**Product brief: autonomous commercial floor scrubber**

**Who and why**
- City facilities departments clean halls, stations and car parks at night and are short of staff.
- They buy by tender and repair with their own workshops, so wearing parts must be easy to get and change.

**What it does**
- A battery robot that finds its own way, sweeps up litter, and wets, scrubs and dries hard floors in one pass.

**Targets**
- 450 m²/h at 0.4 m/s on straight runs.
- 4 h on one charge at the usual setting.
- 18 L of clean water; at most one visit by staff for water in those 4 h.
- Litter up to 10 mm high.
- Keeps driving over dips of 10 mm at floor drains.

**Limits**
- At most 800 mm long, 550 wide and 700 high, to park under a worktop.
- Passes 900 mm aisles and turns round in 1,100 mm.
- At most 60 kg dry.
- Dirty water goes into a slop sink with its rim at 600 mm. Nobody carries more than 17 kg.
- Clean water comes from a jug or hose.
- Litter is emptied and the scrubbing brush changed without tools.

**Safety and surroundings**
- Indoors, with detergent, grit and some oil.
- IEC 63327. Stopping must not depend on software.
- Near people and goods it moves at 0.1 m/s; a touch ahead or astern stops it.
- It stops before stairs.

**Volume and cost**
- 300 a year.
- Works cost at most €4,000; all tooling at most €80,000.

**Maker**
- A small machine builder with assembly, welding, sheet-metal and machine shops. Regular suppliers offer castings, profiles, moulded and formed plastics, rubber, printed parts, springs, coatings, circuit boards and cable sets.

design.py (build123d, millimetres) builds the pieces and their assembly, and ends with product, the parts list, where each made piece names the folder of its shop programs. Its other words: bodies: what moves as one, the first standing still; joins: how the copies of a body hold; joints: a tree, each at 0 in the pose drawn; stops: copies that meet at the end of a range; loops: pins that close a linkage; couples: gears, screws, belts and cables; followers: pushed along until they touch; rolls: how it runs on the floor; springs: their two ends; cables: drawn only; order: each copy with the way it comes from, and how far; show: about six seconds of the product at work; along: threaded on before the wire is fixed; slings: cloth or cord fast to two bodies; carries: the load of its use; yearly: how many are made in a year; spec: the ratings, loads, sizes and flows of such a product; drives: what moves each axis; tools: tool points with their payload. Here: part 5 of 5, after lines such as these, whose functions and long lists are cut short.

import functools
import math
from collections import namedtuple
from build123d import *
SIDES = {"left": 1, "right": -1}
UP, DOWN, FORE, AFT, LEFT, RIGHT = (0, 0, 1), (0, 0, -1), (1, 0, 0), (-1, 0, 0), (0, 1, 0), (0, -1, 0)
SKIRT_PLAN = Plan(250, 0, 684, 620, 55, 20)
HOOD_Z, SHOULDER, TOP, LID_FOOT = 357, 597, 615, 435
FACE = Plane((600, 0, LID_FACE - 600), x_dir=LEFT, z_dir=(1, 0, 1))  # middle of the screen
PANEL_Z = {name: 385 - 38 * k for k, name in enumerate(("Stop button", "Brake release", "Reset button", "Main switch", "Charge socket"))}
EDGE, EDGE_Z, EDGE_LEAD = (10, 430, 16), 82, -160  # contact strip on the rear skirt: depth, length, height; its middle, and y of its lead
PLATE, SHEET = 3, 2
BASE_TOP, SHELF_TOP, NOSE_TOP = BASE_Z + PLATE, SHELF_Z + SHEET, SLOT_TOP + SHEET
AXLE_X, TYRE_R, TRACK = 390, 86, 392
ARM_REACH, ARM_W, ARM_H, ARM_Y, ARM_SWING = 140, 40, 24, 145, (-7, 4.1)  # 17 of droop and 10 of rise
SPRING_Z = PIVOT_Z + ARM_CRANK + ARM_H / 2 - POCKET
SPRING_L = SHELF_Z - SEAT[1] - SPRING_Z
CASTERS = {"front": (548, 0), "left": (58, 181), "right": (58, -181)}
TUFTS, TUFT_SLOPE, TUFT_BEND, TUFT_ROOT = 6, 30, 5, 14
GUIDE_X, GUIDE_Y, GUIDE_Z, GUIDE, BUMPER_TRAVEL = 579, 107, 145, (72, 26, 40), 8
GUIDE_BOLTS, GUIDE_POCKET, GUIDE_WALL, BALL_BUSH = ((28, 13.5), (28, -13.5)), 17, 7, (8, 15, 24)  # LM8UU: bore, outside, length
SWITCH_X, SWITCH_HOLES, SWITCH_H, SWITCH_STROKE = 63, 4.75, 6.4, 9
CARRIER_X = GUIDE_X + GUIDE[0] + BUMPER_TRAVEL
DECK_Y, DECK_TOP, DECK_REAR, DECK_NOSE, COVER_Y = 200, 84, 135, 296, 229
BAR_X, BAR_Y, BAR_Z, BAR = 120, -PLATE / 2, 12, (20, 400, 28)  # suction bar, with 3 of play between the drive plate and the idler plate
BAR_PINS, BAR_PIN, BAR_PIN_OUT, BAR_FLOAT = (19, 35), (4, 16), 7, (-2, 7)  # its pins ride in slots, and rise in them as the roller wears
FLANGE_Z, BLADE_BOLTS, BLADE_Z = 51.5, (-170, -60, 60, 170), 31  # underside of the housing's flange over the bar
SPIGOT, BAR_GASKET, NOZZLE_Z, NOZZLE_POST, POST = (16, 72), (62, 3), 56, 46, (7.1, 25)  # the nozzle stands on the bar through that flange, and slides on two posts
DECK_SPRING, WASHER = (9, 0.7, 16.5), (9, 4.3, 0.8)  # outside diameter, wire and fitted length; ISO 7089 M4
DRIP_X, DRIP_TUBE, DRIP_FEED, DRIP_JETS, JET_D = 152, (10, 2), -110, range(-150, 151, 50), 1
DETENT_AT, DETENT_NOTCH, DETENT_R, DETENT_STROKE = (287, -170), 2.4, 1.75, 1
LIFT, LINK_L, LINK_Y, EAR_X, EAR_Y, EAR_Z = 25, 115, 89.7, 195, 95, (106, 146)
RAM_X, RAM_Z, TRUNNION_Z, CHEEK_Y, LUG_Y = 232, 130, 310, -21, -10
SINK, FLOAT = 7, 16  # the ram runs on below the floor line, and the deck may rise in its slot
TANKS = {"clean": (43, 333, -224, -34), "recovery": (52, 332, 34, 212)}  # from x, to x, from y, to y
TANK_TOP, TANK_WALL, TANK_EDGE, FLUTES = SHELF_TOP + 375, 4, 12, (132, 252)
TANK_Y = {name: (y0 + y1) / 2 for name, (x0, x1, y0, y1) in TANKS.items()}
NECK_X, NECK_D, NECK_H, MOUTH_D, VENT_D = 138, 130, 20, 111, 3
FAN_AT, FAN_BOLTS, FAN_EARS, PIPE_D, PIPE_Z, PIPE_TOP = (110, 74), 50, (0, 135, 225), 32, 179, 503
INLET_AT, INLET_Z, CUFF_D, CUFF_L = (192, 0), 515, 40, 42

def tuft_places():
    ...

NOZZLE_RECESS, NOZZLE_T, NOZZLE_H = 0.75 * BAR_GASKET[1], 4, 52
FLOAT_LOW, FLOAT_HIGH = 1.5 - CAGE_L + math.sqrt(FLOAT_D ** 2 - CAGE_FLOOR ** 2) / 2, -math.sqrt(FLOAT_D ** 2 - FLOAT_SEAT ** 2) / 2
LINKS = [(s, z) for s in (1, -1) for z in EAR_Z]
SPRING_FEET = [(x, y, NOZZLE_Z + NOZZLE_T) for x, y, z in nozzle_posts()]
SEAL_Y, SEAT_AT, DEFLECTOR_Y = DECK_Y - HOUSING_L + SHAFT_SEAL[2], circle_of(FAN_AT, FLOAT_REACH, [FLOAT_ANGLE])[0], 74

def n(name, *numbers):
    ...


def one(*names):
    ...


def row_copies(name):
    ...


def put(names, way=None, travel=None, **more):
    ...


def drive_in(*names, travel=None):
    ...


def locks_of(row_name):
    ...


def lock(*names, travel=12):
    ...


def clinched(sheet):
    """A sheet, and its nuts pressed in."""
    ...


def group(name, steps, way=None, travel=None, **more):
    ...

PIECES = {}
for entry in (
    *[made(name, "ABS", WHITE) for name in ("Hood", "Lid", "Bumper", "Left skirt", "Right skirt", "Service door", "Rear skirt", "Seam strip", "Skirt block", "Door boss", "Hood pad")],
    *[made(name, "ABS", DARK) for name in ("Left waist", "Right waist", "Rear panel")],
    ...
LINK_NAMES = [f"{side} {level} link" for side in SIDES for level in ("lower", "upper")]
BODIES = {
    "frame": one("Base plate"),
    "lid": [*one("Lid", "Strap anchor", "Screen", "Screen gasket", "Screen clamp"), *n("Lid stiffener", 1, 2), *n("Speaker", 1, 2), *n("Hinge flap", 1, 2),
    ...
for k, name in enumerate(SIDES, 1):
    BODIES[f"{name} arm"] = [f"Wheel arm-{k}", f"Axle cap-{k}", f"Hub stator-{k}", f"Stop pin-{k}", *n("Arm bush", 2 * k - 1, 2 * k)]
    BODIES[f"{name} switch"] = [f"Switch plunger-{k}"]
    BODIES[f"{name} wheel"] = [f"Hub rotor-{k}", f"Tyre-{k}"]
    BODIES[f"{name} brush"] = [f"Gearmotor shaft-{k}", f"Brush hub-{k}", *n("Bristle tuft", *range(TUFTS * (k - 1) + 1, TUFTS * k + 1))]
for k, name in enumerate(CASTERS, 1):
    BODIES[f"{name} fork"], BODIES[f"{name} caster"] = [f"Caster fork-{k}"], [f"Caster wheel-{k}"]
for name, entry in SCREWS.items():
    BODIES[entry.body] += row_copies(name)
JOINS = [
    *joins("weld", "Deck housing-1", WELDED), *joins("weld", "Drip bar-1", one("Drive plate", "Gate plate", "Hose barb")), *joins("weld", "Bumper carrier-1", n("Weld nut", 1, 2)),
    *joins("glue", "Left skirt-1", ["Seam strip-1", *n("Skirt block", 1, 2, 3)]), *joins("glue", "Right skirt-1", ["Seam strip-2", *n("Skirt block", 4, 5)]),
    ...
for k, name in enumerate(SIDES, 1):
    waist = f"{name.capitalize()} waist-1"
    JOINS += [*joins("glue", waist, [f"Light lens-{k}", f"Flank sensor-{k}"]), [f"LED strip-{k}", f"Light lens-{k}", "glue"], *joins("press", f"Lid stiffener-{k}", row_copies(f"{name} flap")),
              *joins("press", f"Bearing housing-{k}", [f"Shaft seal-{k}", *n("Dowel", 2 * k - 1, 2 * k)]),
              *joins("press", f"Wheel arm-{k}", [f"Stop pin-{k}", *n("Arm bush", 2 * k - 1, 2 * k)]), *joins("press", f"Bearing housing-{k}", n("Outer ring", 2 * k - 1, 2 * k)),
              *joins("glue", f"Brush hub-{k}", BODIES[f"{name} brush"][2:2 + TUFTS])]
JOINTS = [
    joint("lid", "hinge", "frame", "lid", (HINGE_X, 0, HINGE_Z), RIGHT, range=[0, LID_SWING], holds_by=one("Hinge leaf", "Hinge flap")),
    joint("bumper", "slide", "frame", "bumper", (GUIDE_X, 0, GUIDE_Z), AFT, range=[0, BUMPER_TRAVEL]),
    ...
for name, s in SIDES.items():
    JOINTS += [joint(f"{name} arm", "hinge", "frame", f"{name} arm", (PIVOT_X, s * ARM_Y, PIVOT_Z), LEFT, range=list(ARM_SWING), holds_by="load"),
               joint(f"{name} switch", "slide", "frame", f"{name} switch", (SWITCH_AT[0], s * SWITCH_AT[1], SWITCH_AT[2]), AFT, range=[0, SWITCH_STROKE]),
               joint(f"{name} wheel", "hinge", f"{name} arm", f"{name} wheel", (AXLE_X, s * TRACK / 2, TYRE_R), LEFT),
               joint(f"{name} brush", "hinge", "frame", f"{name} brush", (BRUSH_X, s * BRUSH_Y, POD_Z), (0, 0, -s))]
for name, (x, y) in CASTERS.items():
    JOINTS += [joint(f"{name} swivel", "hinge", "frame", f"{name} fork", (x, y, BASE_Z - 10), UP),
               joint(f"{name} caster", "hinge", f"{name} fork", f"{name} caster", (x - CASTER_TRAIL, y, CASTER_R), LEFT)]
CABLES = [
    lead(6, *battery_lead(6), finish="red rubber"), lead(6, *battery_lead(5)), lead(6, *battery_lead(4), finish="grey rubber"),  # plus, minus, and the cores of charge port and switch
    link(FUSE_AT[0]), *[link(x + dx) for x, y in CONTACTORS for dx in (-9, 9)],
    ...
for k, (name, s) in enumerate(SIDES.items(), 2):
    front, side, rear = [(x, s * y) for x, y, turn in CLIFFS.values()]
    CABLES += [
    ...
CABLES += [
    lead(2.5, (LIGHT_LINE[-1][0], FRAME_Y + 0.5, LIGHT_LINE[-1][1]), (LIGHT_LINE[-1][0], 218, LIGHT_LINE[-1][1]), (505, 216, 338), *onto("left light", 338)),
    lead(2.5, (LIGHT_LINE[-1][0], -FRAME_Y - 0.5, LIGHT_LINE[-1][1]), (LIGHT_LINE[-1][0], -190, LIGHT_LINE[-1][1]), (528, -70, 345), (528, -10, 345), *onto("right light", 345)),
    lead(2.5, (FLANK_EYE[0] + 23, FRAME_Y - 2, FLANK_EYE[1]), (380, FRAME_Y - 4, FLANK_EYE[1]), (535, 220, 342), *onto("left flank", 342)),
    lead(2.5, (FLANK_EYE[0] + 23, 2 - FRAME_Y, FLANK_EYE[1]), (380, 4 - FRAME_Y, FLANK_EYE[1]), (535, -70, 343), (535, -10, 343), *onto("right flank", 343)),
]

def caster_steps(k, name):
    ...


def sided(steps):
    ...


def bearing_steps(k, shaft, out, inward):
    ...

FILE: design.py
DECK_STEPS = [
    put(one("Deck housing")), put(one("Clinch nut M6"), UP, 6), put(n("Nozzle post", 1, 2), DOWN, 28), put(n("Tray runner", 1, 2), DOWN, 40), *group("drip bar", [put(one("Drip bar")), put(one("Hose barb"), UP, 10)], DOWN, 70),
    put(n("Deck ear", 1, 2), UP, 10), put(one("Lift lug"), UP, 10), *group("drive plate", clinched("Drive plate"), LEFT, 10), *group("gate plate", clinched("Gate plate"), RIGHT, 10),
    put(one("Lug bush"), LEFT, 8), put(n("Dowel", 5, 6), RIGHT, 14), put(one("Plug washer"), RIGHT, 5), *drive_in("flush plug"),
    *group("drive end", bearing_steps(1, "Drive shaft", LEFT, RIGHT), path=[[0, -30, 0], [0, 0, -70]]), *drive_in("drive housing"),
    put(one("Roller motor", "Roller rotor"), path=[[0, -26, 0], [0, 0, 70]]), *drive_in("roller motor"), put(one("Left side blade"), LEFT, 30),
    put(one("Motor pulley"), LEFT, 25), put(one("Set screw M3"), FORE, 8), put(one("Roller pulley"), LEFT, 30), put(one("Set screw M4"), FORE, 9),
    put(one("Belt"), in_place="wound"),  # slipped over both pulleys with the motor slid down, and tightened by its slots
    *group("suction bar", [put(one("Suction bar")), put(n("Bar pin", 1, 2), LEFT, 12), put(n("Bar pin", 3, 4), RIGHT, 12), put(one("Front blade"), FORE, 5), put(n("Blade strip", 1), FORE, 5),
                           put(one("Rear blade"), AFT, 5), put(n("Blade strip", 2), AFT, 5), *drive_in("front blade", "rear blade")], RIGHT, 420),
    *group("nozzle", [put(one("Suction nozzle")), put(one("Bar gasket"), DOWN, 5)], UP, 50), put(n("Deck spring", 1, 2), UP, 20), put(n("Washer M4", 1, 2), UP, 5), *drive_in("nozzle"),
    put(one("Roller brush"), RIGHT, 400),
    *group("idler end", [*bearing_steps(2, "Idler shaft", RIGHT, LEFT), put(one("Idler washer"), RIGHT, 5), *drive_in("idler shaft"), put(one("Idler plate"), RIGHT, 10), *drive_in("idler housing"),
                         put(n("Deck spring", 3), LEFT, 14)], RIGHT, 55),
    put(one("Right side blade"), RIGHT, 30),
    *sided(lambda k, name, out, inward: [put(one(("Belt cover", "Idler cover")[k - 1]), out, 30), *drive_in(f"{name} cover"),
                                         put([f"Guard strip-{k}"], out, 5), put(n("Guard clip", 2 * k - 1, 2 * k), out, 8), *drive_in(f"{name} guard")]),
    *group("tray", [put(one("Litter tray")), put(one("Tray end"), LEFT, 8), put(one("Tray grip"), RIGHT, 8), put(one("Tray lip"), path=[[0, 0, 9], [-10, 0, 0]])], RIGHT, 470),
    put(one("Tray detent", "Detent pin"), UP, 32),
]
SHELF_STEPS = [
    *clinched("Tank shelf"), *drive_in("fan", "pump", "valve"), put(one("Riser collar"), UP, 6), put(one("Door switch"), RIGHT, 22), put(one("Switch nut"), LEFT, 20),
    put(n("Spring seat", 1, 2), DOWN, 10), *drive_in("spring seat"), put(one("Lidar"), UP, 10), *drive_in("lidar"),
    put(n("Nose post", 1, 2), UP, 10), put(n("Floor post", 1, 2, 3, 4), UP, 10), *drive_in("post foot", "floor foot"),
    put(one("Fan gasket"), DOWN, 15), put(one("Suction fan"), DOWN, 15), *lock("fan", travel=70),
    put(one("Water pump", "Water valve"), DOWN, 15), *lock("pump", "valve", travel=60), put(one("Actuator cheek"), UP, 10), *drive_in("cheek", travel=60),
    put(one("Drain cock", "Water filter"), FORE, 25), put(n("Panel nut", 8, 9), AFT, 22),
]
RECOVERY_STEPS = [
    put(one("Recovery tank")), put(one("Inlet elbow"), RIGHT, 22), put(one("Deflector"), path=[[0, 15, 0], [NECK_X - INLET_AT[0] - 12, TANK_Y["recovery"] - DEFLECTOR_Y - 8, 0], [0, 0, 125]]),
    put(one("Standpipe"), DOWN, 320),
    *group("float", [put(one("Float head")), put(one("Float cage", "Float ball"), DOWN, 40)],
           path=[[0, 0, 14], [NECK_X - (FAN_AT[0] + SEAT_AT[0]) / 2, TANK_Y["recovery"] - (FAN_AT[1] + SEAT_AT[1]) / 2, 0], [0, 0, 155]]),
    put(n("Handle boss", 1, 2), UP, 5), put(one("Tank handle"), UP, 5), *drive_in("handle"), put(n("Tank cap", 2), UP, 15),
]
NOSE_STEPS = [
    *clinched("Nose shelf"), put(n("Standoff", *range(1, 9)), DOWN, 10), *drive_in("niche", "computer", "box"),
    *group("niche", [*clinched("Sensor niche"), put(one("Cable grommet"), FORE, 6), put(one("Depth camera"), FORE, 50), *drive_in("depth camera")], UP, 15), *lock("niche"),
]
GUIDE_STEPS = {"left": [put(one("Guide block")), *[put(n("Ball bushing", k), FORE, 70) for k in (1, 2)]], "right": [put(one("Fork block"))]}
BULKHEAD_STEPS = [
    *clinched("Bulkhead"), *drive_in("clamp", "check", "fuse shelf"), put(n("Level switch", 2), FORE, 5), put([*n("Cable grommet", 2, 3, 4), "Riser collar-4"], AFT, 6), put(one("Hood seal"), UP, 5),
]
FUSE_STEPS = [*clinched("Fuse shelf"), put([*one("Bus block", "Main fuse"), *n("Contactor", 1, 2)], UP, 10), *drive_in("bus", "fuse")]
LID_STEPS = [
    put(one("Lid")), *sided(lambda k, name, out, inward: group(f"{name} rib", [put([f"Lid stiffener-{k}"]), *drive_in(f"{name} flap")], DOWN, 20)), put(one("Strap anchor"), DOWN, 20),
    put(one("Screen", "Screen gasket"), FACE.z_dir, 20), put(one("Screen clamp"), -FACE.z_dir, 20), *drive_in("screen"), put(n("Speaker", 1, 2), -FACE.z_dir, 20),
    put([*n("Hinge leaf", 1, 2), *n("Hinge flap", 1, 2)], DOWN, 20), *lock("left flap", "right flap"),
]
ORDER = [
    *clinched("Base plate"), *caster_steps(1, "front"),
    *sided(lambda k, name, out, inward: group(f"{name} pod", [put([f"Brush pod-{k}"]), put([f"Brush gearmotor-{k}", f"Gearmotor shaft-{k}"], UP, 50), *drive_in(f"{name} gearmotor")], DOWN, 75)),

    *drive_in("pod"), put(["Link hanger-1", *n("Cliff sensor", 1, 2)], UP, 10), *drive_in("front cliff", "hanger"),
    *group("left rail", clinched("Left rail"), UP, 100), *group("right rail", clinched("Right rail"), UP, 100),
    *drive_in("rail foot"), *group("caster beam", [*clinched("Caster beam"), put(n("Cliff sensor", 5, 6), UP, 10), *drive_in("rear cliff")], DOWN, 30), *caster_steps(2, "left"), *caster_steps(3, "right"),
    *sided(lambda k, name, out, inward: group(f"{name} guide", [*GUIDE_STEPS[name], put([f"Bumper switch-{k}", f"Switch plunger-{k}"], UP, 5), *drive_in(f"{name} switch")], inward, 20)),
    *drive_in("guide"), put(n("Bumper spring", 1, 2), FORE, 25), *group("bumper", [put(one("Bumper")), *group("carrier", [put(one("Bumper carrier")), put(n("Weld nut", 1, 2), FORE, 6)], AFT, 120)], FORE, 130), *drive_in("guide pin"),
    put(one("Cross shaft"), LEFT, 350),
    *sided(lambda k, name, out, inward: group(f"{name} suspension", [
        put([f"Wheel arm-{k}"]), put(n("Arm bush", 2 * k - 1), LEFT, 14), put(n("Arm bush", 2 * k), RIGHT, 14), put([f"Stop pin-{k}"], inward, 26),
        put([f"Hub stator-{k}", f"Hub rotor-{k}", f"Tyre-{k}"], out, 45), put([f"Axle cap-{k}"], DOWN, 16), *drive_in(f"{name} cap")], out, 60)),
    put(n("E-clip", 1, 2), FORE, 15), put([*n("Cliff sensor", 3, 4), *n("Skirt rail", 1, 2)], UP, 10), *drive_in("side cliff", "skirt rail"),
    *group("deck", DECK_STEPS, DOWN, 170),
    *[step for k, (s, z) in enumerate(LINKS, 1) for step in group(LINK_NAMES[k - 1], [put([f"Lift link-{k}"]), put(n("Link bush", 2 * k - 1, 2 * k), (0, s, 0), 10)], (0, -s, 0), 20)],
    *drive_in("hanger pin", "ear pin"), *lock("hanger pin", "ear pin", travel=10),
    *group("strap", [put(one("Battery strap")), put(one("Battery foam"), DOWN, 100)], UP, 120), *drive_in("strap"), put(n("Wheel spring", 1, 2), UP, 90),
    *group("shelf", SHELF_STEPS, UP, 130), *drive_in("shelf"),
    put(one("Lift actuator", "Actuator ram"), UP, 210), *drive_in("trunnion"), *lock("trunnion"), *drive_in("ram pin", travel=260),
    *group("rear wall", [*clinched("Rear wall"), *drive_in("guide rear")], UP, 10), *drive_in("rear wall", travel=415),
    *group("clean", [put(one("Clean tank")), put(one("Outlet strainer"), DOWN, 38)], UP, 440),
    *group("tank guide", [*clinched("Tank guide"), put(one("Hose cuff"), UP, 40), put(n("Level switch", 1), RIGHT, 5)], FORE, 330), put([copy for copy, place in locks_of("guide rear")], path=[[30, 0, 0], [0, 270, 0]]),
    *group("bulkhead", BULKHEAD_STEPS, path=[[0, 0, 2], [20, 0, 0], [0, 0, 400]]), *drive_in("bulkhead", travel=415), *drive_in("guide front"),
    put(one("Tank clamp"), AFT, 15), *lock("clamp"), put(n("Tank cap", 1), UP, 15),
    put(one("Slot floor"), path=[[0, 0, 70], [340, 0, 0]]), *drive_in("floor head"),
    *group("nose", NOSE_STEPS, FORE, 320), *drive_in("nose", "post head"), put(n("Riser collar", 2, 3), path=[[0, 0, 100], [320, 0, 0]]),
    put(one("Power board", "Control board", "Computer"), UP, 20), *drive_in("board"), *lock("computer"), put(one("Electronics cover"), UP, 80), *lock("box"),
    *group("fuses", FUSE_STEPS, FORE, 20), *lock("fuse shelf"),
    put(one("Battery"), DOWN, 110), put(one("Battery tray"), path=[[0, 0, -10], [-13, 0, 0], [0, 0, -70]]), *drive_in("battery tray"),
    *sided(lambda k, name, out, inward: group(f"{name} waist", [put([f"{name.capitalize()} waist-1"]), put([f"Light lens-{k}"], out, 5), put([f"LED strip-{k}", f"Flank sensor-{k}"], inward, 8)], out, 200)),
    *drive_in("waist foot", "waist head", "band", "band end", "waist lap"),
    *group("rear panel", [put(one("Rear panel")), put([*one(*PANEL_Z), *n("Rear sonar", 1, 2)], AFT, 40), put(n("Panel nut", *range(1, 8)), FORE, 36)], AFT, 50), *drive_in("rear panel"),
    *group("left skirt", [put(one("Left skirt")), put(["Seam strip-1", *n("Skirt block", 1, 2, 3)], RIGHT, 15)], path=[[-7, 0, 0], [0, 20, 0]]), *drive_in("left skirt", travel=110),
    *group("right skirt", [put(one("Right skirt")), put(["Seam strip-2", *n("Skirt block", 4, 5)], LEFT, 15)], path=[[-7, 0, 0], [0, -20, 0]]), *drive_in("right skirt", travel=110),
    *group("rear skirt", [put(one("Rear skirt")), put(n("Skirt block", 6, 7), FORE, 40), put(one("Contact strip"), AFT, 5)], AFT, 45), *drive_in("rear skirt", travel=110),
    *group("door", [put(one("Service door")), put(n("Door boss", 1, 2, 3, 4), LEFT, 10), put(n("Magnet", 1, 2, 3, 4, 5), LEFT, 5)], RIGHT, 20),
    put(n("Hood pad", 1, 2, 3, 4), UP, 5),
    *group("hood", [put(one("Hood")), put(one("Camera"), AFT, 20), put(n("Skirt block", *range(8, 14)), DOWN, 20)], UP, 240), *drive_in("hood front", "hood rear"),
    *group("fuse cover", [put(one("Fuse cover")), put(one("Cover gasket"), DOWN, 5)], UP, 10), *drive_in("hatch"), *group("recovery", RECOVERY_STEPS, UP, 425),
    put(one("Check strap"), in_place="threaded"), put(n("Washer M4", 3), AFT, 12), *lock("check"), *group("lid", LID_STEPS, UP, 160), *drive_in("hinge"),
    *sided(lambda k, name, out, inward: [*group(f"{name} brush", [put([f"Brush hub-{k}"]), *[put([f"Bristle tuft-{TUFTS * (k - 1) + i}"], place.z_axis.direction, 12) for i, place in enumerate(tuft_places(), 1)]], DOWN, 18),
                                         *drive_in(f"{name} hub")]),
]

product = {
    "name": "Autonomous floor scrubber",
    "yearly": 300,
    "pieces": PIECES,
    "bodies": BODIES,
    "joins": JOINS,
    "joints": JOINTS,
    "stops": [
        {"joint": "lid", "at": 0, "between": one("Lid", "Hood")},
        {"joint": "bumper", "at": 0, "between": [row_copies("guide pin")[0], "Guide block-1"]}, {"joint": "bumper", "at": BUMPER_TRAVEL, "between": one("Bumper carrier", "Guide block")},
        {"joint": "tray", "at": 0, "between": one("Litter tray", "Drive plate")},
        *[{"joint": "deck lift", "at": end, "between": one("Actuator ram", "Lift actuator")} for end in (-SINK, LIFT)],
        *[{"joint": "detent", "at": end, "between": one("Detent pin", "Tray detent")} for end in (0, DETENT_STROKE)],
        *[{"joint": f"{name} switch", "at": end, "between": [f"Switch plunger-{k}", f"Bumper switch-{k}"]} for k, name in enumerate(SIDES, 1) for end in (0, SWITCH_STROKE)],
        *[{"joint": f"{name} arm", "at": end, "between": [f"Stop pin-{k}", f"{name.capitalize()} rail-1"]} for k, name in enumerate(SIDES, 1) for end in ARM_SWING],
        *[{"joint": "squeegee", "at": end, "between": [f"Bar pin-{k}", "Drive plate-1"]} for k, end in enumerate(BAR_FLOAT, 1)],
        {"joint": "nozzle", "at": FLANGE_Z + SHEET - NOZZLE_Z, "between": one("Suction nozzle", "Deck housing")},
        {"joint": "recovery tank", "at": 0, "between": one("Recovery tank", "Tank shelf")},
        {"joint": "float", "at": 0, "between": one("Float ball", "Float cage")}, {"joint": "float", "at": FLOAT_HIGH - FLOAT_LOW, "between": one("Float ball", "Float head")},
    ],
    "loops": [*[{"between": [name, "deck"], "at": [EAR_X, s * LINK_Y, z], "axis": LEFT} for name, (s, z) in list(zip(LINK_NAMES, LINKS))[1:]],
              # The deck hangs on this pin only until roller and blades meet the floor; below 0 it floats in the lug's slot, and of its 60 N the roller gets 39 when new and about 28 when worn
              {"between": ["ram", "deck"], "at": [RAM_X, LUG_Y - PLATE / 2, RAM_Z], "axis": LEFT}],
    "followers": [
        {"joint": "detent", "between": one("Detent pin", "Litter tray"), "toward": -1}, {"joint": "nozzle", "between": one("Suction nozzle", "Suction bar"), "toward": -1},
        *[{"joint": f"{name} switch", "between": [f"Switch plunger-{k}", "Bumper carrier-1"], "toward": -1} for k, name in enumerate(SIDES, 1)],
    ],
    "couples": [{"follows": "roller rotor", "drive": "roller", "between": one("Roller pulley", "Motor pulley"), "belt": "Belt-1"}],
    "springs": [
        *[{"copy": f"Wheel spring-{k}", "from": [f"{name} arm", [AXLE_X, s * ARM_Y, SPRING_Z]], "to": ["frame", [AXLE_X, s * ARM_Y, SPRING_Z + SPRING_L]]} for k, (name, s) in enumerate(SIDES.items(), 1)],
        *[{"copy": f"Bumper spring-{k}", "from": ["bumper", [CARRIER_X, s * GUIDE_Y, GUIDE_Z]], "to": ["frame", [GUIDE_X + GUIDE[0] - GUIDE_POCKET, s * GUIDE_Y, GUIDE_Z]]} for k, s in enumerate((1, -1), 1)],
        *[{"copy": f"Deck spring-{k}", "from": ["nozzle", [x, y, z]], "to": ["deck", [x, y, z + DECK_SPRING[2]]]} for k, (x, y, z) in enumerate(SPRING_FEET, 1)],
    ],
    "slings": [["Check strap-1", "frame", "lid"]],
    "rolls": {"along": FORE, "wheels": [["left wheel", "Tyre-1"], ["right wheel", "Tyre-2"], *[[f"{name} caster", f"Caster wheel-{k}"] for k, name in enumerate(CASTERS, 1)]]},
    "drives": [
        *[{"joint": f"{name} wheel", "by": [f"Hub stator-{k}", f"Hub rotor-{k}"], "rated": 7, "peak": 18, "speed": 533, "brake": True} for k, name in enumerate(SIDES, 1)],
        *[{"joint": f"{name} brush", "by": [f"Brush gearmotor-{k}", f"Gearmotor shaft-{k}"], "rated": 0.5, "peak": 0.7, "speed": 900} for k, name in enumerate(SIDES, 1)],
        {"joint": "roller", "by": one("Roller motor", "Roller rotor"), "rated": 0.8, "peak": 2, "speed": 6000},
        {"joint": "deck lift", "by": one("Lift actuator", "Actuator ram"), "rated": 300, "peak": 400, "speed": 8, "brake": True},
    ],
    "tools": [{"on": "Clean tank-1", "at": [sum(TANKS["clean"][:2]) / 2, TANK_Y["clean"], (SHELF_TOP + TANK_TOP) / 2], "payload_kg": 18.6}],
    "carries": [{"on": ["Clean tank-1"], "newtons": 183}],
    "cables": CABLES,
    "order": ORDER,
    "show": [
        {"move": {"deck lift": LIFT}, "seconds": 0.8},
        {"move": {"roll": 200}, "seconds": 1},
        {"move": {"deck lift": 0}, "light": True, "seconds": 0.8},
        {"move": {"roll": 800, "left brush": 1080, "right brush": 1080, "roller": 2160}, "seconds": 2.6, "steady": True},
        {"move": {"deck lift": LIFT, "lid": 60}, "seconds": 1.2},
    ],
    # Watts and hours are those of the usual setting, summed above the cables, with a pack aged to 80%; the pressures are what pump and fan reach against a blocked passage. The length is with the contact strip.
    "spec": {"size": [SKIRT_PLAN.nose + EDGE[0], 2 * SKIRT_PLAN.half, TOP], "grams": 50000, "volts": 37, "watts": 185, "run_hours": 4,
             "flows": [{"of": "water", "bar": 0.5, "in": [DRIP_X, DRIP_FEED, DECK_TOP + 12], "out": [DRIP_X, 0, DECK_TOP - SHEET - DRIP_TUBE[0] + 0.5], "bore": 0.8},
                       {"of": "air", "bar": 0.08, "in": [BAR_X, 150, BAR_Z + 2], "out": [BAR_X, BAR_Y, NOZZLE_Z + NOZZLE_H - 6], "bore": 9}]},
}
